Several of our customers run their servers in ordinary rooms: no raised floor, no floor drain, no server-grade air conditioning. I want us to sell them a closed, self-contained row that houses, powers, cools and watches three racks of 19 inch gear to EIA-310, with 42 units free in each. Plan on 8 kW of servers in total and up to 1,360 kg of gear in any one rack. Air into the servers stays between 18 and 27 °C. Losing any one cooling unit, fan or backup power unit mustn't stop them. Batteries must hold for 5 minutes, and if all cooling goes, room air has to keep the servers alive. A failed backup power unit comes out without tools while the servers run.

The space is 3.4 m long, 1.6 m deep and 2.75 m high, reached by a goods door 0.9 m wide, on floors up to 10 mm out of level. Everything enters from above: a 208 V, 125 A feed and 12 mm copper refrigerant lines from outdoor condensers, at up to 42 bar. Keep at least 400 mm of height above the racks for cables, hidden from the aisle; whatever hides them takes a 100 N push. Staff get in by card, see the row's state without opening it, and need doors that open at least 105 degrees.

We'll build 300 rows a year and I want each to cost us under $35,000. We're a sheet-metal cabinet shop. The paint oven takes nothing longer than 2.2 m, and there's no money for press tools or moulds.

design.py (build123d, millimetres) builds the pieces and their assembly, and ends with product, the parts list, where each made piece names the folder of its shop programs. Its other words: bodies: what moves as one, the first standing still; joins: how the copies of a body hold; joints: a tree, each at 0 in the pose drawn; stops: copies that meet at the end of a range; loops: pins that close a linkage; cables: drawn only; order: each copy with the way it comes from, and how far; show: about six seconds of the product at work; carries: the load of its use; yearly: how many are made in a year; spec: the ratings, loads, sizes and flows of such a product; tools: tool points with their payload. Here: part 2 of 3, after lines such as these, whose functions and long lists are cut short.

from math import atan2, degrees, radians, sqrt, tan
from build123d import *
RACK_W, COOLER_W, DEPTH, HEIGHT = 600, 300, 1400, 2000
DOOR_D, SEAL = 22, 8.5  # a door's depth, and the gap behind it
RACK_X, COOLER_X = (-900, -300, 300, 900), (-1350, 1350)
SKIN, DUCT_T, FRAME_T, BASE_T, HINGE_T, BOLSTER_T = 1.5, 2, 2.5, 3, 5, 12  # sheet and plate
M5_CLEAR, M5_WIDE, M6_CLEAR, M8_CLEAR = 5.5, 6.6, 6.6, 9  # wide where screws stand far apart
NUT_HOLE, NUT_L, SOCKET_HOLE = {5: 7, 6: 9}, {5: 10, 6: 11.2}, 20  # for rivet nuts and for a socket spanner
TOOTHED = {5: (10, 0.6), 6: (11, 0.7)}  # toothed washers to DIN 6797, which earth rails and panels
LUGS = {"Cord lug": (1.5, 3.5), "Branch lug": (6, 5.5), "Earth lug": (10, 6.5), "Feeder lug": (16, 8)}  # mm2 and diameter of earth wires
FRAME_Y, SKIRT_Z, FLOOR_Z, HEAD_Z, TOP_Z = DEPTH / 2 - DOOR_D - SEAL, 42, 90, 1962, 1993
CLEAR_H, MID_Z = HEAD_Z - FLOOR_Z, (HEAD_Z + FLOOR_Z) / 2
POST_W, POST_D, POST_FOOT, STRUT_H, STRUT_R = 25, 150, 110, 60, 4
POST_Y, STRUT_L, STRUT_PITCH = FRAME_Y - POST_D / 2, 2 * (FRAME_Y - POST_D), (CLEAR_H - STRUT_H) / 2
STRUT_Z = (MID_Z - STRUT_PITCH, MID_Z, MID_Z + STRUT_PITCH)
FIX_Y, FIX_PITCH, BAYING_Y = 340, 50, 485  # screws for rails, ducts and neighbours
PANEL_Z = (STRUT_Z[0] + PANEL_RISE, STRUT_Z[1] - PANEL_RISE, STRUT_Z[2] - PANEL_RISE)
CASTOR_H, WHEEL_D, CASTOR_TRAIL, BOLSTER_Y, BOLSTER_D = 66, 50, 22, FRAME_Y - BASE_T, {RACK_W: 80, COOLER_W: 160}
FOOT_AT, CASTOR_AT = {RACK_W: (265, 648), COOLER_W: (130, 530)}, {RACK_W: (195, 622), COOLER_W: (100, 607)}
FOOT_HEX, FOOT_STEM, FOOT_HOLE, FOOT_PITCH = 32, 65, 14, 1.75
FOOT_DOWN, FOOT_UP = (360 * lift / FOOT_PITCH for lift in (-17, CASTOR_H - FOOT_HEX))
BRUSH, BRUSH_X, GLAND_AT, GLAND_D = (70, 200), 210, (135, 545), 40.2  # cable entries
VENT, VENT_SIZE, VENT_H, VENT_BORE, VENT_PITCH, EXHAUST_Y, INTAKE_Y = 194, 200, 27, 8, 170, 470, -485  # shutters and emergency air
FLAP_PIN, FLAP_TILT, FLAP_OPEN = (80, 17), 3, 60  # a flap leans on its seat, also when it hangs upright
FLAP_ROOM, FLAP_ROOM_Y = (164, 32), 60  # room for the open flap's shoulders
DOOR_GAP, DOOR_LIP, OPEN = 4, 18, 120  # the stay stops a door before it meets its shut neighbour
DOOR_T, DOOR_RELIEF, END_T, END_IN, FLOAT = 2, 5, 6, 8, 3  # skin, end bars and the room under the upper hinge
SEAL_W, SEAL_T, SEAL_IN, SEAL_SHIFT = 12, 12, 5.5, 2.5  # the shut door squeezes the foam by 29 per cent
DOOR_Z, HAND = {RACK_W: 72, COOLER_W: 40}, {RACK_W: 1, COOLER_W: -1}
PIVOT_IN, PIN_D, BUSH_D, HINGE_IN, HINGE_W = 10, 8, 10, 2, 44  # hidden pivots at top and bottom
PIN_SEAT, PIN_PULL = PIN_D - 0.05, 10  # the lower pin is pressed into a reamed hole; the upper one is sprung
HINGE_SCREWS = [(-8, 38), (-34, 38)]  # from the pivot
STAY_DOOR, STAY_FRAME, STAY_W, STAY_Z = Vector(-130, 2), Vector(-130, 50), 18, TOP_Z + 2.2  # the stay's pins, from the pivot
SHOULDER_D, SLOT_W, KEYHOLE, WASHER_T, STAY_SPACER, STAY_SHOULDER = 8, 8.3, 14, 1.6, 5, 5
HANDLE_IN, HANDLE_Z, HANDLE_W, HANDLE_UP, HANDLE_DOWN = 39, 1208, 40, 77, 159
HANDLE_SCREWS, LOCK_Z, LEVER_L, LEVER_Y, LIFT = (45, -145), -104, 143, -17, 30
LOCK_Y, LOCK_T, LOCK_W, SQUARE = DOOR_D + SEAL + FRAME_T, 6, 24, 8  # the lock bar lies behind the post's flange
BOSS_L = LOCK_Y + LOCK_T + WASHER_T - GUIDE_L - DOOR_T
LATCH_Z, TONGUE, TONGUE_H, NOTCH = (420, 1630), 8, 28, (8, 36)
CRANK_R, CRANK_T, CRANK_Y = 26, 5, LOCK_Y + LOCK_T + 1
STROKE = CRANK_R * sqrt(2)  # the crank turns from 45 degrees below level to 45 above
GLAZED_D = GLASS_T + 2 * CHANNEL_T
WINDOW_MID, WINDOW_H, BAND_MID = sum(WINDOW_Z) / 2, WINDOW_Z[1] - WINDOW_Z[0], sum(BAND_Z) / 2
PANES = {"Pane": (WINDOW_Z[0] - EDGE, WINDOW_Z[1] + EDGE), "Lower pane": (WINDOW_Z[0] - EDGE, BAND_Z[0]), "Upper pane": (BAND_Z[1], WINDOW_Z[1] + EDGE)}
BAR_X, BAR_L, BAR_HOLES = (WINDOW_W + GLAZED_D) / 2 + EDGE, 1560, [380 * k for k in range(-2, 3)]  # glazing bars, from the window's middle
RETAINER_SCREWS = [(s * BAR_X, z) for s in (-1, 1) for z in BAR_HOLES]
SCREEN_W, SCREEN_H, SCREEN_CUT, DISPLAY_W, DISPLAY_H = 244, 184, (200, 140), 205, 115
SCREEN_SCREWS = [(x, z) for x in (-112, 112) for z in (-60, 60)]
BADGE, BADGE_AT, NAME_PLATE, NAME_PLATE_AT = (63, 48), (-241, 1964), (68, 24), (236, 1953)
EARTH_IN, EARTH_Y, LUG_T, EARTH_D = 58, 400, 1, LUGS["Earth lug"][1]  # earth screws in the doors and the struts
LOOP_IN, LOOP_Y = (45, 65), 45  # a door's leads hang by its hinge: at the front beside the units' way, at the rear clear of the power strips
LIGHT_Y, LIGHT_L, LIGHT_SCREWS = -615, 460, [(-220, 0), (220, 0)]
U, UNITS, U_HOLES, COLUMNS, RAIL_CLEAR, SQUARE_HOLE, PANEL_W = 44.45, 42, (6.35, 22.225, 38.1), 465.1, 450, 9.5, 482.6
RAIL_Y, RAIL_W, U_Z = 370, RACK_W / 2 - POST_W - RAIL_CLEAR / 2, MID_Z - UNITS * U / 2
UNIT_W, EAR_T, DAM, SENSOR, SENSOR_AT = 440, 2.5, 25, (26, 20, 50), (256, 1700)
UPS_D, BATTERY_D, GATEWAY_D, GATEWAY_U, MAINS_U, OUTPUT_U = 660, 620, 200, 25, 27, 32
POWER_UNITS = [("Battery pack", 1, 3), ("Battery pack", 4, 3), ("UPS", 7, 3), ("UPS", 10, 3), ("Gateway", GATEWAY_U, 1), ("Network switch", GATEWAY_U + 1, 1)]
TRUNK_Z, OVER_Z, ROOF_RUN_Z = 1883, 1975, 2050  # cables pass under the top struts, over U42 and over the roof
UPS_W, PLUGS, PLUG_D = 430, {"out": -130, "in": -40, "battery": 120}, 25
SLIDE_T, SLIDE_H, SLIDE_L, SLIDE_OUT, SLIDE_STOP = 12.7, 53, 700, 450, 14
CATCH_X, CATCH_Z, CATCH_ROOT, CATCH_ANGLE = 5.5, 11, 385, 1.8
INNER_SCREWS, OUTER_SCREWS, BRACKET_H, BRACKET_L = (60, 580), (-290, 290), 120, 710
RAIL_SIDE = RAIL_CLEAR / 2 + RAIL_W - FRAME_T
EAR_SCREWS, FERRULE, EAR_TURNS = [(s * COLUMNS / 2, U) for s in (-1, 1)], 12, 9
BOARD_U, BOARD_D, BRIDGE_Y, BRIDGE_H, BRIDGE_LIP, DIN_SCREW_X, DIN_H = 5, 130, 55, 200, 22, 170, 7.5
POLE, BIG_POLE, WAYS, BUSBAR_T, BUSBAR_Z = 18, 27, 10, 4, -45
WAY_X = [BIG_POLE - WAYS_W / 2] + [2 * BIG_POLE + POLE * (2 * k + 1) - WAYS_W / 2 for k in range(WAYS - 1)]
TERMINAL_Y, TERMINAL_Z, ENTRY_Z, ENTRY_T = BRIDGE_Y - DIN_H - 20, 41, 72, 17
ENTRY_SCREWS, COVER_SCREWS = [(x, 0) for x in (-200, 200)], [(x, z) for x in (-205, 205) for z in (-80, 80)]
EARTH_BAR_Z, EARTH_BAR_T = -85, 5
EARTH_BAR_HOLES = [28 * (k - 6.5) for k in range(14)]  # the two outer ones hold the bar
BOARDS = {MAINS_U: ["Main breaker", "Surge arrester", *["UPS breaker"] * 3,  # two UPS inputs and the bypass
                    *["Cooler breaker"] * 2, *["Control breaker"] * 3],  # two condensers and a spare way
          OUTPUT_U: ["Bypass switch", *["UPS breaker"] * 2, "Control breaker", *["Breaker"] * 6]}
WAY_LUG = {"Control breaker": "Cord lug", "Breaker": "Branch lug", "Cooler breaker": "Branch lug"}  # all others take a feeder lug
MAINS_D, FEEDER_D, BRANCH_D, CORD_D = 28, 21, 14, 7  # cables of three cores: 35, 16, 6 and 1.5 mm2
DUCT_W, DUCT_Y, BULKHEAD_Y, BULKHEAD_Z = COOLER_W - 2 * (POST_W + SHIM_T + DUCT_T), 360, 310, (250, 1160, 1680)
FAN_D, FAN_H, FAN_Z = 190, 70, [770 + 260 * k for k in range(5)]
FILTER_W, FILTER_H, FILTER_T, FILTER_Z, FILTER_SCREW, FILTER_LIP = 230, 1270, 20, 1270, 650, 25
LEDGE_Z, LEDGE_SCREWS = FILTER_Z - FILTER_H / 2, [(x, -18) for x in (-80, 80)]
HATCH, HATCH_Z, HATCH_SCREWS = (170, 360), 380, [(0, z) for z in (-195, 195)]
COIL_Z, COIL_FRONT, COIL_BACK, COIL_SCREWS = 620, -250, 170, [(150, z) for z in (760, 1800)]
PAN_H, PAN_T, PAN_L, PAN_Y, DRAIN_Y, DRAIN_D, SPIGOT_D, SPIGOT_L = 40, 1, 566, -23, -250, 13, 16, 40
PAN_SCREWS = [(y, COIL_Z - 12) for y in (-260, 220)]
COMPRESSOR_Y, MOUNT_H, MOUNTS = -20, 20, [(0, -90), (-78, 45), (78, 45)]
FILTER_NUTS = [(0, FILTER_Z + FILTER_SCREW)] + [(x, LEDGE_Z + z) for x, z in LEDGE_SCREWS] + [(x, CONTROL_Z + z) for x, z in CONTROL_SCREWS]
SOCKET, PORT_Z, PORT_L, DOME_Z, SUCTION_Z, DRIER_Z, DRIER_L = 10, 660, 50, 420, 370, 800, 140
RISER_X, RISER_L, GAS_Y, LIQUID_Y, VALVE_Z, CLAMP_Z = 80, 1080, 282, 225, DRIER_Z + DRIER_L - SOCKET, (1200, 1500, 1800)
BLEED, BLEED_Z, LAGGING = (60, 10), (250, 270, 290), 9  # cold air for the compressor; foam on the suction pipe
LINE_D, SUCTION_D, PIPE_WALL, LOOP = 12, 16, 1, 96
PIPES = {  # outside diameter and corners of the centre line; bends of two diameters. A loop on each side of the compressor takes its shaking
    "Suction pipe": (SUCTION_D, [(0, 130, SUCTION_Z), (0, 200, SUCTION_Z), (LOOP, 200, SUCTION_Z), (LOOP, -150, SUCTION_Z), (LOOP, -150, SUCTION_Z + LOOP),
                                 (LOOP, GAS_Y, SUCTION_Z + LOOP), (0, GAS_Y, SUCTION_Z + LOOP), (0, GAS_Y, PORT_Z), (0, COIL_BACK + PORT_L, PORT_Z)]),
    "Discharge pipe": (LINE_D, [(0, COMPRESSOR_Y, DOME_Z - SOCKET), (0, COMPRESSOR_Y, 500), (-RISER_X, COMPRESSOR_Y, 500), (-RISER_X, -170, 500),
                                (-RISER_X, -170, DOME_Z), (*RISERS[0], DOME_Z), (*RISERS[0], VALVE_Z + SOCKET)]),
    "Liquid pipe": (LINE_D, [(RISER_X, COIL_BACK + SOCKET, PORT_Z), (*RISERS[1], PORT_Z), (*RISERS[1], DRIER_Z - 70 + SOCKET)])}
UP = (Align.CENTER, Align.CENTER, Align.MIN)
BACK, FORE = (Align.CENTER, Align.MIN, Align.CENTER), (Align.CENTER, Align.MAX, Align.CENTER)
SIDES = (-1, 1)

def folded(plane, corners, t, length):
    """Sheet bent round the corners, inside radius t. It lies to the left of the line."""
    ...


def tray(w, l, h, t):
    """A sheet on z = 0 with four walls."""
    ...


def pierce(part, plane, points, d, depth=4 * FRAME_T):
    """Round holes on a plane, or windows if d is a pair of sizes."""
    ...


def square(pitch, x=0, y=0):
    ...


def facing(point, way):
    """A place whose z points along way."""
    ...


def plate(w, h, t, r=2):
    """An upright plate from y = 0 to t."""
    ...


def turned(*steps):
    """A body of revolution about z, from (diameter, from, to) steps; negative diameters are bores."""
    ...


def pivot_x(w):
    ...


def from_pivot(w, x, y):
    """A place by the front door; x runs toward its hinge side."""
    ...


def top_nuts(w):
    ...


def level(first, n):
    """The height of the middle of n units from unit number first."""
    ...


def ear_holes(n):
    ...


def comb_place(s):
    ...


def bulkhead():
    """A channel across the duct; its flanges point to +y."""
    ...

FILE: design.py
def make_hatch():
    """Behind it lie the condensate pump, the drain and the compressor's terminals."""
    part = pierce(plate(HATCH[0] + 24, HATCH[1] + 54, -SKIN), Plane.XZ, [(0, z - HATCH_Z) for z in BLEED_Z], BLEED)
    return pierce(part, Plane.XZ, HATCH_SCREWS, M5_WIDE)

def make_filter_ledge():
    """The filter stands on z = 0, behind the lip."""
    part = folded(Plane.YZ, [(FILTER_T + 2, FILTER_LIP), (FILTER_T + 2, 0), (0, 0), (0, -30)], SKIN, FILTER_W)
    return pierce(part, Plane.XZ, LEDGE_SCREWS, M5_WIDE)


def make_filter_frame():
    part = pierce(bulkhead(), Plane.XZ, [(0, FILTER_Z - MID_Z + k * 415) for k in (-1, 0, 1)], (FILTER_W - 24, 400))
    return pierce(part, Plane.XZ, [(x, z - MID_Z) for x, z in FILTER_NUTS], NUT_HOLE[5])


def make_drip_pan():
    """It reaches under the coil, its stubs and the expansion valve. Its corners are TIG-welded watertight."""
    part = pierce(tray(DUCT_W, PAN_L, PAN_H, PAN_T), Plane.XY, [(0, DRAIN_Y - PAN_Y)], DRAIN_D)
    return pierce(part, Plane.YZ, [(y - PAN_Y, z - COIL_Z + PAN_H) for y, z in PAN_SCREWS], M5_CLEAR, DUCT_W)


def make_drain_spigot():
    return turned((SPIGOT_D, -SPIGOT_L, 0), (-DRAIN_D, -SPIGOT_L, 0))


def make_riser():
    return turned((LINE_D, 0, RISER_L), (2 * PIPE_WALL - LINE_D, 0, RISER_L))


def swept(corners, radius, d, bore):
    with BuildPart() as tube:
        with BuildLine() as path:
            FilletPolyline(*corners, radius=radius)
        with BuildSketch(Plane(origin=corners[0], z_dir=Vector(corners[1]) - Vector(corners[0]))):
            Circle(d / 2)
            Circle(bore / 2, mode=Mode.SUBTRACT)
        sweep(path=path.line)
    return tube.part


def make_pipe(name):
    d, corners = PIPES[name]
    return swept(corners, 2 * d, d, d - 2 * PIPE_WALL)


def make_lagging():
    start, *bends, end = PIPES["Suction pipe"][1]
    return swept([Vector(start) + (0, 31, 0), *bends, Vector(end) + (0, SOCKET + 1, 0)], 2 * SUCTION_D, SUCTION_D + 2 * LAGGING, SUCTION_D)


def make_coil():
    """Two slabs of copper tubes in an upright V; the tubes are drawn flat and without their aluminium fins."""
    high, half = HEAD_Z - COIL_Z - 3, DUCT_W / 2
    run, spread, edge = COIL_BACK - 40 - COIL_FRONT, half - 25, half - 6  # the end plates drip inside the pan
    with BuildPart() as coil:
        with BuildSketch(Plane.XY, Plane.XY.offset(high - 20)):  # headers and end plates
            Polygon((-25, COIL_FRONT - 10), (25, COIL_FRONT - 10), (edge, COIL_BACK - 60), (edge, COIL_BACK), (-edge, COIL_BACK), (-edge, COIL_BACK - 60), align=None)
        extrude(amount=20)
        with BuildSketch():
            with Locations((0, COIL_FRONT)):
                Rectangle(50, 6)
            for s in SIDES:
                with Locations((s * (half - 6), COIL_BACK - 20)):
                    Rectangle(12, 40)
                with Locations(*[Pos(s * (13 + spread * k / 20), COIL_FRONT + run * k / 20) * Rot(0, 0, -s * degrees(atan2(spread, run))) for k in range(1, 20)]):
                    Rectangle(20, 3)
        extrude(amount=high)
        with Locations((0, COIL_BACK - 1, 5 - PAN_H)):
            Box(2 * edge, 2, PAN_H - 5, align=UP)  # a skirt keeps the air from passing through the pan
        with Locations((RISER_X / 2, COIL_BACK, 20)):
            Box(RISER_X + 30, 30, 35, align=(Align.CENTER, Align.MAX, Align.MIN))  # manifold
        for x, d in ((0, SUCTION_D), (RISER_X, LINE_D)):
            add(turned((d + 4, 0, 2 * SOCKET), (2 - d, 0, 2 * SOCKET), (-d - 0.1, SOCKET, 2 * SOCKET)).moved(facing((x, COIL_BACK, PORT_Z - COIL_Z), (0, 1, 0))))
    part = coil.part
    for s in SIDES:
        part = pierce(part, Plane.YZ.offset(s * half), [(y, z - COIL_Z) for y, z in COIL_SCREWS], 5, 12)
    return part


def make_compressor():
    """It stands on z = 0, with its suction accumulator toward +y."""
    foot = FLOOR_Z + MOUNT_H
    with BuildPart() as compressor:
        Cylinder(62, DOME_Z - foot - 20, align=UP)
        fillet(compressor.edges().group_by(Axis.Z)[-1], 25)
        with BuildSketch():
            with Locations(*MOUNTS):
                Circle(18)
            make_hull()
        extrude(amount=3)
        with Locations((0, 105, 100)):
            Cylinder(35, 190, align=UP)
        with Locations((0, 65, 180)):
            Box(30, 30, 30)
        add(turned((16, 0, 20), (-10, 0, 20), (-12.1, SOCKET, 20)).moved(Pos(0, 0, DOME_Z - foot - 20)))
        add(turned((20, -5, 20), (-14, 0, 20), (-16.1, SOCKET, 20)).moved(facing((0, 140, SUCTION_Z - foot), (0, 1, 0))))
    return pierce(compressor.part, Plane.XY, MOUNTS, M6_CLEAR)


def make_line_fitting(d, spigot=False):
    """A body in a 12 mm line, with a brazing socket at the top, and a socket or a spigot below."""
    foot = [(LINE_D, 0, 25), (16, 25, DRIER_L)] if spigot else [(16, 0, DRIER_L), (-12.1, 0, SOCKET)]
    return turned(*foot, (d, 25, DRIER_L - 25), (-10, 0, DRIER_L), (-12.1, DRIER_L - SOCKET, DRIER_L))


def make_suction_port():
    """A tee between the coil and the suction pipe, along +y."""
    with BuildPart() as port:
        add(turned((SUCTION_D, 0, 15), (20, 15, PORT_L), (-14, 0, PORT_L), (-16.1, PORT_L - SOCKET, PORT_L)).rotate(Axis.X, -90))
        add(turned((10, 8, 25), (20, 25, 60)).moved(Pos(0, 27, 0)))  # pressure and temperature transducer
        add(turned((11, 8, 35)).moved(facing((0, 27, 0), (-1, 0, 0))))  # capped gauge port
    return port.part


def make_pipe_clamp():
    """The pipe is the z axis; the stem reaches along +x to the duct's wall."""
    reach = DUCT_W / 2 - RISER_X
    with BuildPart() as clamp:
        add(turned((22, -8, 8), (-LINE_D, -8, 8)))
        add(turned((12, 9, reach), (-5, reach - 12, reach)).rotate(Axis.Y, 90))
    return clamp.part


def make_expansion_valve():
    with BuildPart() as valve:
        add(turned((16, 0, 60), (24, 20, 50), (12, 60, 70 + SOCKET), (-10, 0, 70 + SOCKET), (-12.1, 0, SOCKET)))
        add(turned((26, 8, 45)).moved(facing((0, 0, 35), (0, 1, 0))))  # stepper motor
    return valve.part


def make_lugged_box(size, lugs, screws):
    """A closed unit that stands on z = 0, on a plate with screw holes."""
    with BuildPart() as box:
        Box(*size, align=UP)
        Box(*lugs, 3, align=UP)
    return pierce(box.part, Plane.XY, screws, M5_CLEAR)


def make_light_bar():
    """It hangs from z = 0 by two threaded inserts."""
    with BuildPart() as light:
        Box(LIGHT_L, 30, 16, align=(Align.CENTER, Align.CENTER, Align.MAX))
    return pierce(light.part, Plane.XY, LIGHT_SCREWS, 5, 10)


def make_filter():
    with BuildPart() as panel:
        Box(FILTER_W, FILTER_T, FILTER_H, align=BACK)
        with Locations((0, 0, FILTER_SCREW - 10)):
            Box(40, 3, 40, align=BACK)  # lug
        with Locations(*[(23 * k, 0, 0) for k in range(-4, 5)]):
            Box(21, FILTER_T, FILTER_H - 40, align=BACK, mode=Mode.SUBTRACT)  # pleats
    return pierce(panel.part, Plane.XZ, [(0, FILTER_SCREW)], M5_WIDE)


def make_fan_frame():
    """A square housing on z = 0, with a finger guard at each end. It blows toward +z."""
    with BuildPart() as frame:
        with BuildSketch():
            RectangleRounded(VENT_SIZE, VENT_SIZE, 10)
            Circle(FAN_D / 2, mode=Mode.SUBTRACT)
        extrude(amount=FAN_H)
        with BuildSketch(Plane.XY, Plane.XY.offset(FAN_H - 2)):
            Circle(35)
            Rectangle(3, FAN_D + 4)
            with GridLocations(0, 12, 1, 15):
                Rectangle(FAN_D + 4, 2)
            Circle(FAN_D / 2 + 2, mode=Mode.INTERSECT)
        extrude(amount=2)
        add(turned((12, 0, FAN_H)))  # motor spindle
    return pierce(frame.part, Plane.XY, square(VENT_PITCH), M5_CLEAR, FAN_H)


def make_fan_rotor():
    with BuildPart() as rotor:
        add(turned((76, 2.2, FAN_H - 2.2), (-12.2, 0, FAN_H)))
        with Locations(*[Rot(0, 0, 72 * k) * Pos(59, 0, FAN_H / 2) * Rot(-35, 0, 0) for k in range(5)]):
            Box(58, 62, 2)
    return rotor.part

def flap_shape(d, reach, low, high):
    """A disc that is cut off reach past the flap's pin, between two heights over the slanted seat."""
    y, z = FLAP_PIN
    with BuildPart() as disc:
        with BuildSketch(Plane(Pos(0, y, z - 3) * Rot(-FLAP_TILT, 0, 0)).offset(low)):
            with Locations((0, -y)):
                Circle(d / 2)
            with Locations((0, reach)):
                Rectangle(d, d, align=(Align.CENTER, Align.MIN), mode=Mode.SUBTRACT)
        extrude(amount=high - low)
    return disc.part


def make_shutter_frame():
    """Its flap lifts toward +z."""
    with BuildPart() as frame:
        Box(VENT_SIZE, VENT_SIZE, VENT_H, align=UP)
        add(flap_shape(VENT - 9, -5, -VENT_H, 0), mode=Mode.SUBTRACT)  # throat
        add(flap_shape(VENT - 1, 6, 0, VENT_H), mode=Mode.SUBTRACT)
        with Locations((0, FLAP_ROOM_Y, FLAP_PIN[1] + 2)):
            Box(*FLAP_ROOM, VENT_H, align=UP, mode=Mode.SUBTRACT)
        with Locations(*[(x, y, VENT_H) for x, y in square(VENT_PITCH)]):
            CounterBoreHole(M5_CLEAR / 2, 6, VENT_BORE)
    return pierce(frame.part, Plane.YZ, [FLAP_PIN], 4.2, 64)


def make_shutter_flap():
    with BuildPart() as flap:
        add(flap_shape(VENT - 4, 0, 0, 1.5))
        with Locations((0, *FLAP_PIN)):
            Cylinder(2, 126, rotation=(0, 90, 0))
    return flap.part


# ---------------------------------------------------------------- standard parts
def make_screw(d, length, head, high, key):
    """A socket screw; low heads are domed."""
    with BuildPart() as screw:
        add(turned((d, -length, 0), (head, 0, high)))
        fillet(screw.edges().group_by(Axis.Z)[-1], 0.8 * high if high < d else 0.5)
        with BuildSketch(Plane.XY.offset(high)):
            RegularPolygon(key / 2, 6, major_radius=False)
        extrude(amount=-0.6 * high, mode=Mode.SUBTRACT)
    return screw.part


def make_nut(d, flats, high):
    with BuildPart() as nut:
        with BuildSketch():
            RegularPolygon(flats / 2, 6, major_radius=False)
            Circle(d / 2, mode=Mode.SUBTRACT)
        extrude(amount=high)
    return nut.part


def make_lock_nut(d, flats, high):
    with BuildPart() as nut:
        add(make_nut(d, flats, high))
        add(turned((flats - 0.6, high, high + 0.3 * d), (-d, 0, 2 * high)))
    return nut.part


def make_rivet_nut(d):
    """Set flush in a sheet on z = 0."""
    return turned((NUT_HOLE[d], -NUT_L[d], 0), (-d, -NUT_L[d], 0))  # without its thin head and the fold behind the sheet


def make_shoulder_screw(length):
    """Its shoulder seats on z = 0."""
    with BuildPart() as screw:
        add(turned((6, -12, 0), (SHOULDER_D, 0, length), (13, length, length + 3)))
        with BuildSketch(Plane.XY.offset(length + 3)):
            RegularPolygon(2, 6, major_radius=False)
        extrude(amount=-3, mode=Mode.SUBTRACT)
    return screw.part


def make_gland():
    with BuildPart() as gland:
        add(make_nut(40, 53, 11))
        add(turned((40, -14, 0), (53, 11, 46), (-MAINS_D, -14, 46)))
        add(turned((40, 0, 11), (-MAINS_D, 0, 11)))
    return gland.part


def make_cage_nut():
    with BuildPart() as nut:
        Box(12, 6, 12, align=BACK)
        Box(SQUARE_HOLE - 0.1, FRAME_T - 0.2, SQUARE_HOLE - 0.1, align=FORE)  # the spring ears that clip it into the rail are left out
    return pierce(nut.part, Plane.XZ, [(0, 0)], 6)


def make_lug(name):
    """A ring terminal; its barrel points to +x."""
    d = LUGS[name][1]
    with BuildPart() as lug:
        with BuildSketch():
            Circle(5)
            Rectangle(12, d - 1.5, align=(Align.MIN, Align.CENTER))
            Circle(2.65, mode=Mode.SUBTRACT)
        extrude(amount=LUG_T)
        with Locations((13, 0, d / 2)):
            Cylinder(d / 2, 10, rotation=(0, 90, 0))
    return lug.part


def make_washer(bore, d, t):
    return turned((d, 0, t), (-bore, 0, t))


def make_brush():
    """A rubber frame that buttons into the roof. Its two rows of bristles are drawn as lips, parted by the cables."""
    w, l = BRUSH
    with BuildPart() as brush:
        for lap, z, h in ((4, 0, 2), (0, -SKIN, SKIN), (1.25, -SKIN - 2, 2)):
            with BuildSketch(Plane.XY.offset(z)):
                RectangleRounded(w + 2 * lap, l + 2 * lap, 3 + lap)
            extrude(amount=h)
        Box(w - 8, l - 8, 10, align=(Align.CENTER, Align.CENTER, Align.MAX), mode=Mode.SUBTRACT)
        Box(BRANCH_D, l - 8, 10, mode=Mode.SUBTRACT)
    return brush.part


def make_grommet(hole, bore, t, skin=0):
    """Its thin inner lip folds as it is pushed through the hole."""
    return turned((hole, -t, 0), (hole + 4, 0, 2), (hole + 2.5, -t - 2, -t), (-bore, -t - 2, 2 - skin))


def make_foot():
    with BuildPart() as foot:
        add(turned((32, 0, 7)))
        chamfer(foot.edges().group_by(Axis.Z)[-1], 3)
        add(make_nut(8, 17, FOOT_HEX - 7).moved(Pos(0, 0, 7)))
        add(turned((12, 7, FOOT_HEX + FOOT_STEM)))
        with BuildSketch(Plane.XY.offset(FOOT_HEX + FOOT_STEM)):
            RegularPolygon(3, 6, major_radius=False)  # a key turns it from inside the cabinet
        extrude(amount=-8, mode=Mode.SUBTRACT)
    return foot.part


def make_castor_fork():
    """The swivel axis is z, and the wheel trails toward +x."""
    with BuildPart() as fork:
        add(turned((44, CASTOR_H - 10, CASTOR_H), (12, CASTOR_H, CASTOR_H + BOLSTER_T)))  # the fork swivels on its stem; here they are one
        with BuildSketch(Plane.XZ.offset(14.5), Plane.XZ.offset(-14.5)):
            Polygon((-15, CASTOR_H - 8), (-15, CASTOR_H - 18), (CASTOR_TRAIL - 7, WHEEL_D / 2 - 7), (CASTOR_TRAIL + 10, WHEEL_D / 2), (CASTOR_TRAIL + 4, CASTOR_H - 14), (15, CASTOR_H - 8), align=None)
            with Locations((CASTOR_TRAIL, WHEEL_D / 2)):
                Circle(10)
        extrude(amount=1.5, both=True)
        add(turned((8, -18, 18)).moved(facing((CASTOR_TRAIL, 0, WHEEL_D / 2), (0, 1, 0))))
    return fork.part


def make_castor_wheel():
    with BuildPart() as wheel:
        with Locations((CASTOR_TRAIL, 0, WHEEL_D / 2)):
            Cylinder(WHEEL_D / 2, 25.6, rotation=(90, 0, 0))
            fillet(wheel.edges().filter_by(GeomType.CIRCLE), 3)
            Cylinder(4.1, 26, rotation=(90, 0, 0), mode=Mode.SUBTRACT)
    return wheel.part


# ---------------------------------------------------------------- where the copies go, and in which order
X, Y, Z = Vector(1, 0, 0), Vector(0, 1, 0), Vector(0, 0, 1)
HALF_TURN = Rot(0, 0, 180)
ENDS = (Location(), HALF_TURN)
places, bodies, joins, joints, loops, stops, cables = {}, {"row": []}, [], [], [], [], []


class Group:
    """Copies that are built up together. Places and moves are given in the group's own coordinates."""

    def __init__(self, name, origin, body="row"):
        self.name, self.origin, self.body, self.steps = name, origin, body, []

    def point(self, *xyz):
        return tuple((self.origin * Pos(*xyz)).position)

    def way(self, move):
        return tuple(round(v, 3) for v in (self.origin * Pos(move)).position - self.origin.position)

    def copies(self, piece, spots, body=None):
        first = len(places.setdefault(piece, []))
        places[piece] += [self.origin * spot for spot in spots]
        names = [f"{piece}-{k + 1}" for k in range(first, len(places[piece]))]
        bodies.setdefault(body or self.body, []).extend(names)
        return names

    def step(self, names, *moves):
        self.steps.append({"put": names, "path": [self.way(move) for move in moves]} if moves else {"put": names})

    def put(self, piece, spots, *moves, join=None, to=()):
        """Adds copies in one step; the moves lead from their places outward."""
        names = self.copies(piece, spots)
        self.step(names, *moves)
        joins.extend([name, other, join] for name in names for other in to)
        return names

    def screw(self, piece, points, way, *moves):
        """Fasteners whose heads face way."""
        return self.put(piece, [facing(point, way) for point in points], *(moves or [way * 40]))

    def earthed(self, d, piece, points, way, *moves):
        """Screws on a painted piece; a toothed washer under the first bites through to the metal."""
        self.screw(f"Toothed washer M{d}", points[:1], way, *moves)
        self.screw(piece, [Vector(points[0]) + way * TOOTHED[d][1], *points[1:]], way, *moves)

    def nuts(self, d, points, way, sheet, *moves):
        """Rivet nuts, set from the side that faces way."""
        self.put(f"Rivet nut M{d}", [facing(point, way) for point in points], *(moves or [way * 20]), join="crimp", to=sheet)

    def add(self, group, *moves):
        self.steps.append({"group": group.name, "steps": group.steps})
        self.step(["@" + group.name], *moves)

    def joint(self, piece, spot, at, axis, **more):
        """A copy that moves by itself; at and axis are in its own coordinates. Gives it, with its body as the name of the joint."""
        own = Group("", self.origin * spot)
        body = f"{piece.lower()} {len(places.get(piece, [])) + 1}"
        joints.append({"name": body, "type": "hinge", "on": self.body, "moves": body, "at": own.point(*at), "axis": own.way(axis), **more})
        return self.copies(piece, [spot], body), body

    def unit(self, fixed, moving, spot, at, axis, **more):
        """A bought unit whose second piece turns or slides in its first. Gives both copies."""
        return self.copies(fixed, [spot]) + self.joint(moving, spot, at, axis, **more)[0]

    def run(self, *points):
        return [(self.body, Vector(self.point(*p))) for p in points]


def cable(d, run, finish="black rubber", sheath=0):
    """A cable along straight runs, with round corners; a core bends with its sheath."""  # the ties that hold cables to struts and rails are left out
    through = []
    for k, ((body, a), (next_body, b)) in enumerate(zip(run, run[1:])):
        way, corner = (b - a).normalized(), min(4 * max(d, sheath), (b - a).length / 3)
        through += [[body, a + way * corner * (k > 0), way], [next_body, b - way * corner * (k < len(run) - 2), way]]
    cables.append({"d": d, "finish": finish, "through": through})


def door_pivot(w, z):
    """The place of a hinge plate at the front; on a left-hand door it is turned over."""
    return Pos(pivot_x(w), PIVOT_IN - DEPTH / 2, z) * Rot(0, 90 - 90 * HAND[w], 0)


class Cabinet(Group):
    """A welded frame. It is coated with bare pads at its screws and earth points, and then gets its rivet nuts."""

    def __init__(self, kind, number, x, w):
        super().__init__(f"{kind.lower()} {number}", Pos(x, 0, 0))
        self.kind, self.w, self.posts, self.struts = kind, w, [], {}
        self.base = self.put(f"{kind} base", [Pos(0, 0, FLOOR_Z)])
        self.bolsters = self.put(f"{kind} bolster", [end * Pos(0, -BOLSTER_Y, CASTOR_H) for end in ENDS], -Z * 40, join="weld", to=self.base)
        self.hinges = [self.put("Lower hinge", [end * door_pivot(w, DOOR_Z[w] + HINGE_IN + HINGE_T / 2)], Y * s * 40, join="weld", to=self.base) for end, s in zip(ENDS, SIDES)]
        for side, s in zip(ENDS, (1, -1)):
            pair = self.put("Post", [side * Pos(w / 2, y * POST_Y, MID_Z) for y in SIDES], Z * 20, join="weld", to=self.base)
            spots = [side * Pos((w - POST_W) / 2, 0, z) * Rot(180 * (z > FLOOR_Z + STRUT_H), 0, 0) for z in STRUT_Z]
            self.struts[s] = self.put("Strut", spots, X * s * 40, join="weld", to=pair)
            joins.append([self.struts[s][0], self.base[0], "weld"])
            self.posts += pair
        self.top = self.put(f"{kind} top", [Pos(0, 0, TOP_Z)], Z * 50, join="weld", to=self.posts)

    def earth(self, s, end, lug="Earth lug", strut=0):
        """A lug on the low strut of side s, or under the middle one; gives the run that leaves it."""
        up = -Z if strut else Z
        at = Vector(s * (self.w - POST_W) / 2, end * EARTH_Y, STRUT_Z[strut]) + up * STRUT_H / 2
        self.nuts(5, [at], up, [self.struts[s][strut]])
        self.put(lug, [Plane(at, Y * end, up).location], up * 40)
        self.screw("Screw M5 long", [at + up * LUG_T], up)
        return self.run(*[at + Y * end * y + up * LUGS[lug][1] / 2 for y in (18, 45)])

    def fit_out(self, nuts_y, dams_y, neighbours):
        """Rivet nuts, hinge pins, earth lugs, castors, feet and the foam that parts cold air from hot."""
        w = self.w
        self.nuts(6, [point + Z * TOP_Z for point in top_nuts(w)], Z, self.top)
        for s in SIDES:
            for strut, z in zip(self.struts[s], STRUT_Z):
                self.nuts(6, [(s * (w / 2 - POST_W), y, z) for y in nuts_y], -X * s, [strut])
        self.straps = [self.earth(-end * HAND[w], end) for end in SIDES]
        self.links = {s: self.earth(s, -1, "Feeder lug", 1) for s in neighbours}
        for end, hinge, bolster in zip(ENDS, self.hinges, self.bolsters):
            self.put("Pin", [end * Pos(pivot_x(w), PIVOT_IN - DEPTH / 2, DOOR_Z[w] + HINGE_IN)], Z * 20, join="press", to=hinge)
            for s in SIDES:
                spot = end * Pos(s * CASTOR_AT[w][0], -CASTOR_AT[w][1], 0) * Rot(0, 0, s * 65 - 90 if w == RACK_W else 90)
                self.step(self.unit("Castor fork", "Castor wheel", spot, (CASTOR_TRAIL, 0, WHEEL_D / 2), Y), -Z * 80)
            for s in SIDES:  # a foot rises to let the cabinet roll, and screws down to lift it off its castors
                foot, lift = self.joint("Foot", end * Pos(s * FOOT_AT[w][0], -FOOT_AT[w][1], 0), (0, 0, CASTOR_H), Z, type="screw", pitch=FOOT_PITCH,
                                        range=[FOOT_DOWN, FOOT_UP])
                stops.append({"joint": lift, "at": FOOT_UP, "between": [foot[0], bolster]})
                self.step(foot, -Z * 100)
        for s in SIDES:
            for strut, low, high in zip(self.struts[s], STRUT_Z, STRUT_Z[1:]):
                self.put("Side dam", [Pos(s * (w - POST_W) / 2, DAM / 2 - (RAIL_Y if w == RACK_W else DUCT_Y), (low + high) / 2)], X * s * 40, join="glue", to=[strut])
        for y in dams_y:
            self.put(f"{self.kind} top dam", [Pos(0, y, (HEAD_Z + TOP_Z - FRAME_T) / 2) * Rot(90, 90, 0)], -Z * 5, join="glue", to=self.top)


def weld_window(door, skin, with_screen):
    """The door's last welds. It is coated next, before anything is fitted."""
    door.put("Glazing bar", [Pos(s * BAR_X, DOOR_T, WINDOW_MID - DOOR_Z[RACK_W]) for s in SIDES], Y * 40, join="weld", to=skin)
    if with_screen:
        door.put("Screen band", [Pos(0, DOOR_T, BAND_MID - DOOR_Z[RACK_W])], Y * 40, join="weld", to=skin)


def glaze(door, skin, with_screen):
    mid, band_z = WINDOW_MID - DOOR_Z[RACK_W], BAND_MID - DOOR_Z[RACK_W]
    for name in ("Lower pane", "Upper pane") if with_screen else ("Pane",):
        spot = Pos(0, DOOR_T, sum(PANES[name]) / 2 - DOOR_Z[RACK_W])
        pane = Group(f"{door.name} {name.lower()}", door.origin, door.body)
        pane.put(name, [spot])
        pane.steps.append({"put": pane.copies(f"{name} channel", [spot]), "in_place": "wound"})  # pushed on round the pane's edge
        door.add(pane, Y * 40)
    door.put("Retainer", [Pos(0, DOOR_T + GLAZED_D, mid)], Y * 40)
    door.screw("Screw M5", [(x, 2 * DOOR_T + GLAZED_D, mid + z) for x, z in RETAINER_SCREWS], Y)
    if with_screen:
        screen = door.put("Screen", [Pos(0, DOOR_T, band_z)], -Y * 60)
        door.put("Display", [Pos(0, DOOR_T, band_z)], -Y * 20, join="glue", to=screen)  # it comes bonded into its bezel
        door.screw("Screw M5", [(x, DOOR_T + SKIN, band_z + z) for x, z in SCREEN_SCREWS], Y)
    for piece, (x, z) in (("Badge", BADGE_AT), ("Name plate", NAME_PLATE_AT)):
        door.put(piece, [Pos(x, -SKIN, z - DOOR_Z[RACK_W])], -Y * 10, join="glue", to=skin)


def fit_lock(door, n, x, z, hand):
    """The lever swings out and turns the crank, whose pin lifts the lock bar until its tongues face the post's notches."""
    at, handle, lever = Pos(x, 0, z), f"handle {n}", f"lever {n}"
    parts = {"Handle housing": door.body, "Handle spindle": handle, "Handle lever": lever, "Key cylinder": lever}
    door.step([door.copies(piece, [at], body)[0] for piece, body in parts.items()], -Y * 60)
    door.screw("Screw M5", [(x, DOOR_T, z + up) for up in HANDLE_SCREWS], Y)
    bar, slide = door.joint("Lock bar" if hand > 0 else "Cooler lock bar", Pos(x, LOCK_Y + LOCK_T / 2, z) * Rot(0, 0, 90 - 90 * hand), (0, 0, 0), Z, type="slide")
    guides = lambda y: [(x, y, z + up - HANDLE_Z) for up in LATCH_Z]
    door.screw("Wave washer", guides(DOOR_T + BOSS_L), Y)
    pads = door.screw("Nylon washer", guides(LOCK_Y - WASHER_T), Y)
    door.step(bar, Y * 40)
    door.screw("Nylon washer", guides(LOCK_Y + LOCK_T), Y)
    door.screw("Guide screw, thread lock", guides(DOOR_T + BOSS_L), Y)
    joints.extend([  # the washers' friction keeps the handle where it is left
        {"name": handle, "type": "hinge", "on": door.body, "moves": handle, "at": door.point(x, 0, z), "axis": door.way(-Y * hand), "range": [0, 90],
         "after": {lever: LIFT}, "holds_by": [pads[0], bar[0]]},
        {"name": lever, "type": "hinge", "on": handle, "moves": lever, "at": door.point(x, LEVER_Y, z), "axis": door.way(-X), "range": [0, LIFT],
         "holds_by": "hand"}])  # the handle's own lock holds the lever in; only a hand holds it out

    turning = Group(f"crank {n}", door.origin, handle)
    pin = (x + hand * STROKE / 2, CRANK_Y + CRANK_T, z - STROKE / 2)
    crank = turning.put("Crank", [Plane((x, CRANK_Y + CRANK_T / 2, z), X * hand, -Y * hand).location])
    turning.put("Pin", [facing(pin, -Y)], -Y * 20, join="press", to=crank)
    door.add(turning, Y * 20)
    door.step(turning.copies("Crank washer", [facing((x, CRANK_Y + CRANK_T, z), Y)]), Y * 20)
    door.step(turning.copies("Crank screw, thread lock", [facing((x, CRANK_Y + CRANK_T + 1.2, z), Y)]), Y * 20)
    loops.append({"between": [slide, handle], "type": "slot", "at": door.point(pin[0], LOCK_Y + LOCK_T / 2, pin[2]), "axis": door.way(Y), "along": door.way(X)})
    return {lever: LIFT, handle: 90}

def hang_door(cab, piece, side, with_screen=False):
    """side is 0 at the front and 1 at the rear."""
    w, end, n = cab.w, ENDS[side], len(places.get("Crank", [])) + 1
    hand, high = HAND[w], HEIGHT - DOOR_Z[w]
    x, z = -hand * (w / 2 - HANDLE_IN), HANDLE_Z - DOOR_Z[w]
    door, frame = Group(f"door {n}", cab.origin * end * Pos(0, -DEPTH / 2, DOOR_Z[w]), f"door {n}"), Group(f"upper hinge {n}", cab.origin * end)
    skin = door.put(piece, [Location()])
    faces = (END_IN, high - END_IN - FLOAT)
    bars = [door.put(f"{cab.kind} end bar", [Pos(0, 0, face - END_T * (s > 0))], Z * s * 20, join="weld", to=skin) for face, s in zip(faces, SIDES)]
    door.put("Guide boss", [facing((x, DOOR_T, up - DOOR_Z[w]), Y) for up in LATCH_Z], Y * 40, join="weld", to=skin)
    if piece == "Glazed door":
        weld_window(door, skin, with_screen)
    lug_x, under = pivot_x(w) - hand * EARTH_IN, faces[1] - END_T
    top_pin = door.unit("Pin housing", "Spring pin", Pos(pivot_x(w), PIVOT_IN, under) * Rot(0, 0, 90 - 90 * hand), (0, 0, 0), -Z,
                        type="slide", range=[0, PIN_PULL], holds_by=[f"Pin housing-{n}", f"Spring pin-{n}"])
    door.step(top_pin, -Z * 20, -X * hand * 40, Y * 40)
    door.screw("Screw M5", [(lug_x, PIVOT_IN, under - 3)], -Z, -Z * 20, Y * 40)
    if piece == "Glazed door":
        glaze(door, skin, with_screen)
    door.put("Bush", [facing((pivot_x(w), PIVOT_IN, END_IN), -Z)], -Z * 20, join="press", to=bars[0])  # oversize as sold, and drawn as fitted
    lug_z = END_IN + END_T
    door.put("Earth lug", [Pos(lug_x, PIVOT_IN, lug_z) * Rot(0, 0, 90 + 90 * hand)], Z * 30, Y * 40)
    door.screw("Terminal screw", [(lug_x, PIVOT_IN, lug_z + LUG_T)], Z, Z * 30, Y * 40)
    door.put(f"{cab.kind} door seal", [Pos(-hand * SEAL_SHIFT, DOOR_D, (high - FLOAT) / 2)], Y * 20, join="glue", to=skin)
    joints.append({"name": door.body, "type": "hinge", "on": "row", "moves": door.body, "at": door.point(pivot_x(w), PIVOT_IN, 0), "axis": [0, 0, hand], "range": [0, OPEN]})
    swing = joints[-1]
    swing["after"] = fit_lock(door, n, x, z, hand)

    turn = lambda move: (end * Pos(move)).position
    cab.add(door, Z * 16, turn(X * hand * 16), turn(-Y * 100))
    upper = frame.put("Upper hinge", [door_pivot(w, TOP_Z + HINGE_T / 2)])
    frame.put("Bush", [facing((pivot_x(w), PIVOT_IN - DEPTH / 2, TOP_Z), -Z)], -Z * 20, join="press", to=upper)
    cab.add(frame, Z * 30)
    cab.screw("Screw M6", [turn(from_pivot(w, *point) + Z * (TOP_Z + HINGE_T)) for point in HINGE_SCREWS], Z)

    door.steps = frame.steps = cab.steps  # the stay is fitted on the hung door
    pins = Vector(pivot_x(w) + hand * STAY_DOOR.X, PIVOT_IN + STAY_DOOR.Y, faces[1]), from_pivot(w, STAY_FRAME.X, STAY_FRAME.Y) + Z * TOP_Z
    door.screw("Stay spacer", [pins[0]], Z)
    frame.screw("Washer M6", [pins[1]], Z)
    stay, link = door.joint("Stay", Pos(pins[0].X, pins[0].Y, STAY_Z - DOOR_Z[w]), (0, 0, 0), Z)
    door.step(stay, Z * 20)
    door.screw("Stay screw, thread lock", [pins[0] + Z * STAY_SPACER], Z)
    stop = frame.screw("Stay screw, thread lock", [pins[1] + Z * WASHER_T], Z)
    loops.append({"between": [link, "row"], "type": "slot", "at": frame.point(pins[1].X, pins[1].Y, STAY_Z), "axis": [0, 0, 1], "along": frame.way(Y)})
    stops.append({"joint": door.body, "at": OPEN, "between": stay + stop})

    strap_x = lug_x - hand * 40  # the strap and the signal cables part at plugs by the hinge, which are left out
    loop_x = hand * (w / 2 - LOOP_IN[side])
    cable(EARTH_D, cab.straps[side] + frame.run((loop_x, -POST_Y + 90, 220), (loop_x, -POST_Y + 60, 340), (loop_x, -POST_Y, 340))
          + door.run((loop_x, LOOP_Y, 160), (strap_x, PIVOT_IN + 2, 110), (strap_x, PIVOT_IN, lug_z + 6), (lug_x - hand * 18, PIVOT_IN, lug_z + EARTH_D / 2)), "green plastic")
    lead = lambda port: signal(cab, port, hand * (1 - 2 * side), not side) + frame.run((loop_x, -POST_Y, TRUNK_Z - 30)) + door.run((loop_x, LOOP_Y, high - 240))
    down_x = x - hand * 11
    cable(3, lead(n) + door.run((-x, 12, high - 200), (-x, 5, high - 120), (-x, 5, high - 32), (down_x, 5, high - 32), (down_x, 12, high - 120), (down_x, 12, z)))
    if with_screen:
        band_z = BAND_MID - DOOR_Z[w]
        cable(4, lead(0) + door.run((-x - 25, 35, band_z + 100), (-x - 25, 30, band_z), (SCREEN_CUT[0] / 2 - 1, 30, band_z)))


def signal(cab, port, s, front):
    """A run from the gateway to side s of a cabinet, over U42 of the racks on its way; at need forward, over the top strut."""
    start, z, lane, riser = RACK_X[0] - 170 + 6 * port, level(GATEWAY_U, 1), 410 + 3 * port, RACK_X[0] - RACK_W / 2 + 40
    x, edge, over = s * (cab.w / 2 - HANDLE_IN - 2), s * (cab.w / 2 - 6.5), HEAD_Z + 8
    hop = [(lane, TRUNK_Z), (lane, OVER_Z), (lane - 130, OVER_Z)]
    hops = [(mid + 245 * side, y, up) for mid in RACK_X if mid < cab.point(x, 0, 0)[0] for side in SIDES for y, up in hop[::-side]]
    run = row.run((start, GATEWAY_D - RAIL_Y, z), (start, lane, z), (riser, lane, z), (riser, lane, TRUNK_Z), *hops) + cab.run((x, lane + 1, TRUNK_Z))
    return run + cab.run((x, lane + 1, over), (edge, lane + 1, over), (edge, -POST_Y, over), (x, -POST_Y, over)) if front else run


def on_board(first):
    return Group(f"switchboard at U{first}", Pos(RACK_X[0], -RAIL_Y, level(first, BOARD_U)))


def board_lugs(first):
    """The lugs on a board's earth bar: one for the frame, one for each way, and one for a second cord."""
    return ["Feeder lug", *[WAY_LUG.get(breaker, "Feeder lug") for breaker in BOARDS[first]], "Cord lug"]


def from_board(first, k, lane):
    """The run from breaker k of a switchboard, out through its cable entry."""
    return on_board(first).run((WAY_X[k], TERMINAL_Y, TERMINAL_Z), *[(WAY_X[k], y, ENTRY_Z) for y in (TERMINAL_Y, BRIDGE_Y, BOARD_D, RAIL_Y + lane)])


def from_earth_bar(first, lug, k):
    """The run from a lug on the earth bar, up behind the bridge to way k."""
    d, behind = LUGS[board_lugs(first)[lug]][1], (BRIDGE_Y + BOARD_D) / 2
    x, y = EARTH_BAR_HOLES[lug + 1], BRIDGE_Y - EARTH_BAR_T - d / 2
    return on_board(first).run((x, y, EARTH_BAR_Z + 18), (x, y, -50), (x, behind, -50), (WAY_X[k], behind, ENTRY_Z))


def earth_wire(first, lug, k, run, sheath=0):
    cable(LUGS[board_lugs(first)[lug]][1], from_earth_bar(first, lug, k) + run, "green plastic", sheath)


def feed(first, k, d, lane, run, lug=None):
    """A cable from way k. Its earth core joins it at the cable entry."""
    cable(d, from_board(first, k, lane) + run)
    earth_wire(first, lug or k + 1, k, from_board(first, k, lane)[3:] + run, d)


def over_roof(first, k, n, x, y, run):
    """Branch n leaves the power cabinet by a brush, lies on the roofs behind the upstands, and comes down by the brush at x."""
    start, slit, lane, low = RACK_X[0] + BRUSH_X, 405 + 20 * n, 298 + 17 * (n % 4), HEIGHT + 3 + 15 * (n // 4)
    feed(first, k, BRANCH_D, slit, row.run((start, slit, TRUNK_Z - 130), (start, slit, ROOF_RUN_Z), (start, lane, ROOF_RUN_Z), (start + 60, lane, low),
                                           (x - 60, lane, low), (x, lane, ROOF_RUN_Z), (x, y, ROOF_RUN_Z), (x, y, HEAD_Z - 17)) + run)


def mount_unit(rack, n, z, ear_t):
    """Four screws through the ears of a unit of n U."""
    rack.earthed(6, "Screw M6", [(x, -RAIL_Y - ear_t, z + up) for x, up in ear_holes(n)], -Y)


def slide_in(rack, piece, z):
    """A 3U unit on two slides. With the door open and its two captive screws undone, it pulls out as far as the catches."""
    body = f"{piece.lower()} {len(places.get(piece, [])) + 1}"
    fixed, unit = (Group(body, rack.origin * Pos(0, -RAIL_Y, z), name) for name in ("row", body))
    fixed.steps = rack.steps
    after = {"lever 4": LIFT, "handle 4": 90, "door 4": OPEN}
    joints.append({"name": body, "type": "slide", "on": "row", "moves": body, "at": unit.point(0, 0, 0), "axis": [0, -1, 0], "range": [0, SLIDE_OUT], "after": after})
    unit.put(piece, [Location()])
    for s in SIDES:
        spot = Rot(0, 90 - 90 * s, 0) * Pos(UPS_W / 2, 0, 0)
        outer = fixed.put("Slide outer", [spot], -X * s * 150, -Y * 1100)
        fixed.screw("Screw M5", [(s * (UPS_W / 2 + SLIDE_T - 1.5), RAIL_Y + y, 0) for y in OUTER_SCREWS], -X * s, -X * s * 150, -Y * 1100)
        inner = unit.copies("Slide inner", [spot])
        catch, _ = unit.joint("Slide catch", spot, (CATCH_X, CATCH_ROOT, CATCH_Z), Z, range=[0, CATCH_ANGLE], flexes=inner[0].replace("inner", "catch"))
        unit.step(inner + catch, X * s * 40)
        unit.screw("Screw M5", [(s * (UPS_W / 2 + 2), y, 0) for y in INNER_SCREWS], X * s)
        stops.append({"joint": body, "at": SLIDE_OUT, "between": catch + outer})
    rack.add(unit, -Y * 1100)
    for x, up in EAR_SCREWS:
        screw, name = fixed.joint("Ear screw", facing((x, -EAR_T - FERRULE, up), -Y), (0, 0, 0), Z, type="screw", pitch=1, range=[0, 360 * EAR_TURNS], comes_out=True)
        rack.step(screw, -Y * 40)
        after[name] = 360 * EAR_TURNS


def switchboard(rack, first, bond):
    """The case has its own screws in the rails, so the cover comes off alone."""
    board, breakers, bar_y = on_board(first), BOARDS[first], BRIDGE_Y - EARTH_BAR_T
    case = board.put("Board case", [Location()])
    board.put("Board bridge", [Location()], -Y * 70, join="weld", to=case)
    board.nuts(5, [(x, BOARD_D, ENTRY_Z + z) for x, z in ENTRY_SCREWS], Y, case)
    board.put("Cable entry", [Pos(0, BOARD_D, ENTRY_Z)], Y * 20)
    board.screw("Screw M5 long", [(x, BOARD_D + 3, ENTRY_Z + z) for x, z in ENTRY_SCREWS], Y)
    rail = board.put("DIN rail", [Pos(0, BRIDGE_Y, 0)], -Y * 70)
    board.put("Earth bar", [Pos(0, BRIDGE_Y, EARTH_BAR_Z)], -Y * 70)
    board.screw("Screw M5", [point for s in SIDES for point in ((s * DIN_SCREW_X, BRIDGE_Y - 1, 0), (s * EARTH_BAR_HOLES[0], bar_y, EARTH_BAR_Z))], -Y, -Y * 70)
    for lug, x in zip(board_lugs(first), EARTH_BAR_HOLES[1:]):
        board.put(lug, [Plane((x, bar_y, EARTH_BAR_Z), Z, -Y).location], -Y * 70)
    board.screw("Terminal screw", [(x, bar_y - LUG_T, EARTH_BAR_Z) for x in EARTH_BAR_HOLES[1:-1]], -Y, -Y * 70)
    fitted = [board.put(piece, [Pos(x, BRIDGE_Y - DIN_H, 0)], -Y * 70, join="snap", to=rail)[0] for x, piece in zip(WAY_X, breakers)]
    combs = []
    for s in (1, -1):  # each breaker's terminal clamps a tooth
        combs += board.put("Busbar", [Pos(0, TERMINAL_Y, BUSBAR_Z) * comb_place(s)], -Z * 14, -Y * 70, join="clamp", to=fitted[:1])
    board.put("Busbar cover", [Pos(0, TERMINAL_Y, BUSBAR_Z)], -Z * 17, -Y * 70, join="snap", to=combs)
    board.put("Board front", [Pos(0, -2 * SKIN, 0)], -Y * 70)
    board.earthed(5, "Screw M5", [(x, -2 * SKIN, z) for x, z in COVER_SCREWS], -Y)
    rack.add(board, -Y * 500)
    mount_unit(rack, BOARD_U, level(first, BOARD_U), SKIN)
    k, end = breakers.index("Control breaker"), bond[1][1]
    earth_wire(first, 0, k, board.run((WAY_X[k], BOARD_D + 50, ENTRY_Z), (WAY_X[k], RAIL_Y + end.Y, ENTRY_Z - 40)) + rack.run((WAY_X[k], end.Y, end.Z)) + bond[::-1])


def fit_power(rack, rails, bonds):
    heights = [level(first, n) for _, first, n in POWER_UNITS if n == 3]
    seats = [(first, n) for _, first, n in POWER_UNITS] + [(first, BOARD_U) for first in BOARDS]
    for side, s in zip(ENDS, (1, -1)):
        out = -X * s * 150, -Y * 1100
        for rail, y in zip(rails[s], SIDES):
            rack.nuts(6, [(s * RAIL_SIDE, y * FIX_Y, z) for z in heights], -X * s, [rail], *out)
        rack.put("Slide bracket", [side * Pos(RAIL_SIDE, 0, z) for z in heights], *out)
        rack.screw("Screw M6", [(s * (RAIL_SIDE - FRAME_T), y * FIX_Y, z) for y in SIDES for z in heights], -X * s, *out)
        nuts = [Pos(x, FRAME_T - RAIL_Y, level(first, n) + z) for first, n in seats for x, z in (EAR_SCREWS if n == 3 else ear_holes(n)) if x * s > 0]
        rack.put("Cage nut", nuts, Y * 5, -X * s * 60, -Y * 400)
    for piece, first, n in POWER_UNITS:
        if n == 3:
            slide_in(rack, piece, level(first, n))
        else:
            rack.put(piece, [Pos(0, -RAIL_Y, level(first, n))], -Y * 1100)
            mount_unit(rack, n, level(first, n), EAR_T)
    for first, bond in zip(BOARDS, bonds):
        switchboard(rack, first, bond)

    # Each UPS has a breaker before it and one behind it, and plugs at its rear. The bypass switch feeds the output board from the mains;
    # its early contact first sends both UPS to their own bypass.
    feed(MAINS_U, 0, MAINS_D, GLAND_AT[1], rack.run((*GLAND_AT, level(OUTPUT_U, 0)), (*GLAND_AT, HEIGHT + 120)))
    earth_wire(MAINS_U, 2, 1, from_board(MAINS_U, 1, 0)[1::-1])  # the surge arrester's earth
    bypass = from_board(MAINS_U, 4, -120) + from_board(OUTPUT_U, 0, -120)[::-1]
    cable(FEEDER_D, bypass)
    earth_wire(MAINS_U, 5, 4, bypass[3:-3] + from_earth_bar(OUTPUT_U, 1, 0)[::-1], FEEDER_D)
    for k, (battery, ups) in enumerate(zip(heights, heights[2:])):
        plug = lambda name, lane, z=ups, deep=UPS_D: rack.run((PLUGS[name], lane, z), (PLUGS[name], deep + PLUG_D - RAIL_Y, z))
        feed(MAINS_U, 2 + k, FEEDER_D, 420 - 30 * k, plug("in", 420 - 30 * k))
        feed(OUTPUT_U, 1 + k, FEEDER_D, 480 - 30 * k, plug("out", 480 - 30 * k))
        cable(FEEDER_D, plug("battery", 420 - 40 * k, battery, BATTERY_D)[::-1] + plug("battery", 420 - 40 * k))
        cable(5, from_board(OUTPUT_U, 0, 340 - 10 * k) + rack.run((-190, 340 - 10 * k, ups), (-190, UPS_D - RAIL_Y, ups)))
    cable(5, rack.run(*[(40, UPS_D - RAIL_Y + y, heights[k]) for y, k in ((0, 2), (50, 2), (50, 3), (0, 3))]))  # it keeps the two UPS in step
    for k, (x, lug) in enumerate(((90, 4), (120, 11))):
        z = level(GATEWAY_U + k, 1)
        feed(OUTPUT_U, 3, CORD_D, -80 + 10 * k, rack.run((x, -80 + 10 * k, z), (x, GATEWAY_D - RAIL_Y, z)), lug)
    cable(5, rack.run(*[(100, y - RAIL_Y, level(GATEWAY_U + k, 1)) for y, k in ((-12.5, 0), (-50, 0), (-50, 1), (-12.5, 1))]))


def fit_shutter(group, spot, move):
    group.step(group.unit("Shutter frame", "Shutter flap", spot, (0, *FLAP_PIN), -X, range=[0, FLAP_OPEN], holds_by="load"), move)


def fit_fan(group, name, spot, move):
    """A fan, and on its outlet a shutter that falls shut when the fan stops."""
    group.step(group.unit(f"{name} frame", f"{name} rotor", spot, (0, 0, 0), Z), move)
    fit_shutter(group, spot * Pos(0, 0, FAN_H), move)
    group.put("Fan screw, thread lock", [spot * Pos(x, y, FAN_H + VENT_H - VENT_BORE) for x, y in square(VENT_PITCH)], move)


def bay(cabinet, w):
    """Rolls a cabinet against the row and bolts it on."""
    row.add(cabinet, X * 100)
    seam = cabinet.origin.position.X - w / 2
    for z, up in ((PANEL_Z[0], Z), (PANEL_Z[2], -Z)):
        row.screw("Baying screw", [(seam + FRAME_T, s * BAYING_Y, z) for s in SIDES], X, X * 65, up * 150, X * w)
        row.screw("Nut M8", [(seam - FRAME_T, s * BAYING_Y, z) for s in SIDES], -X, -X * 40, up * 150, X * (w + 100))
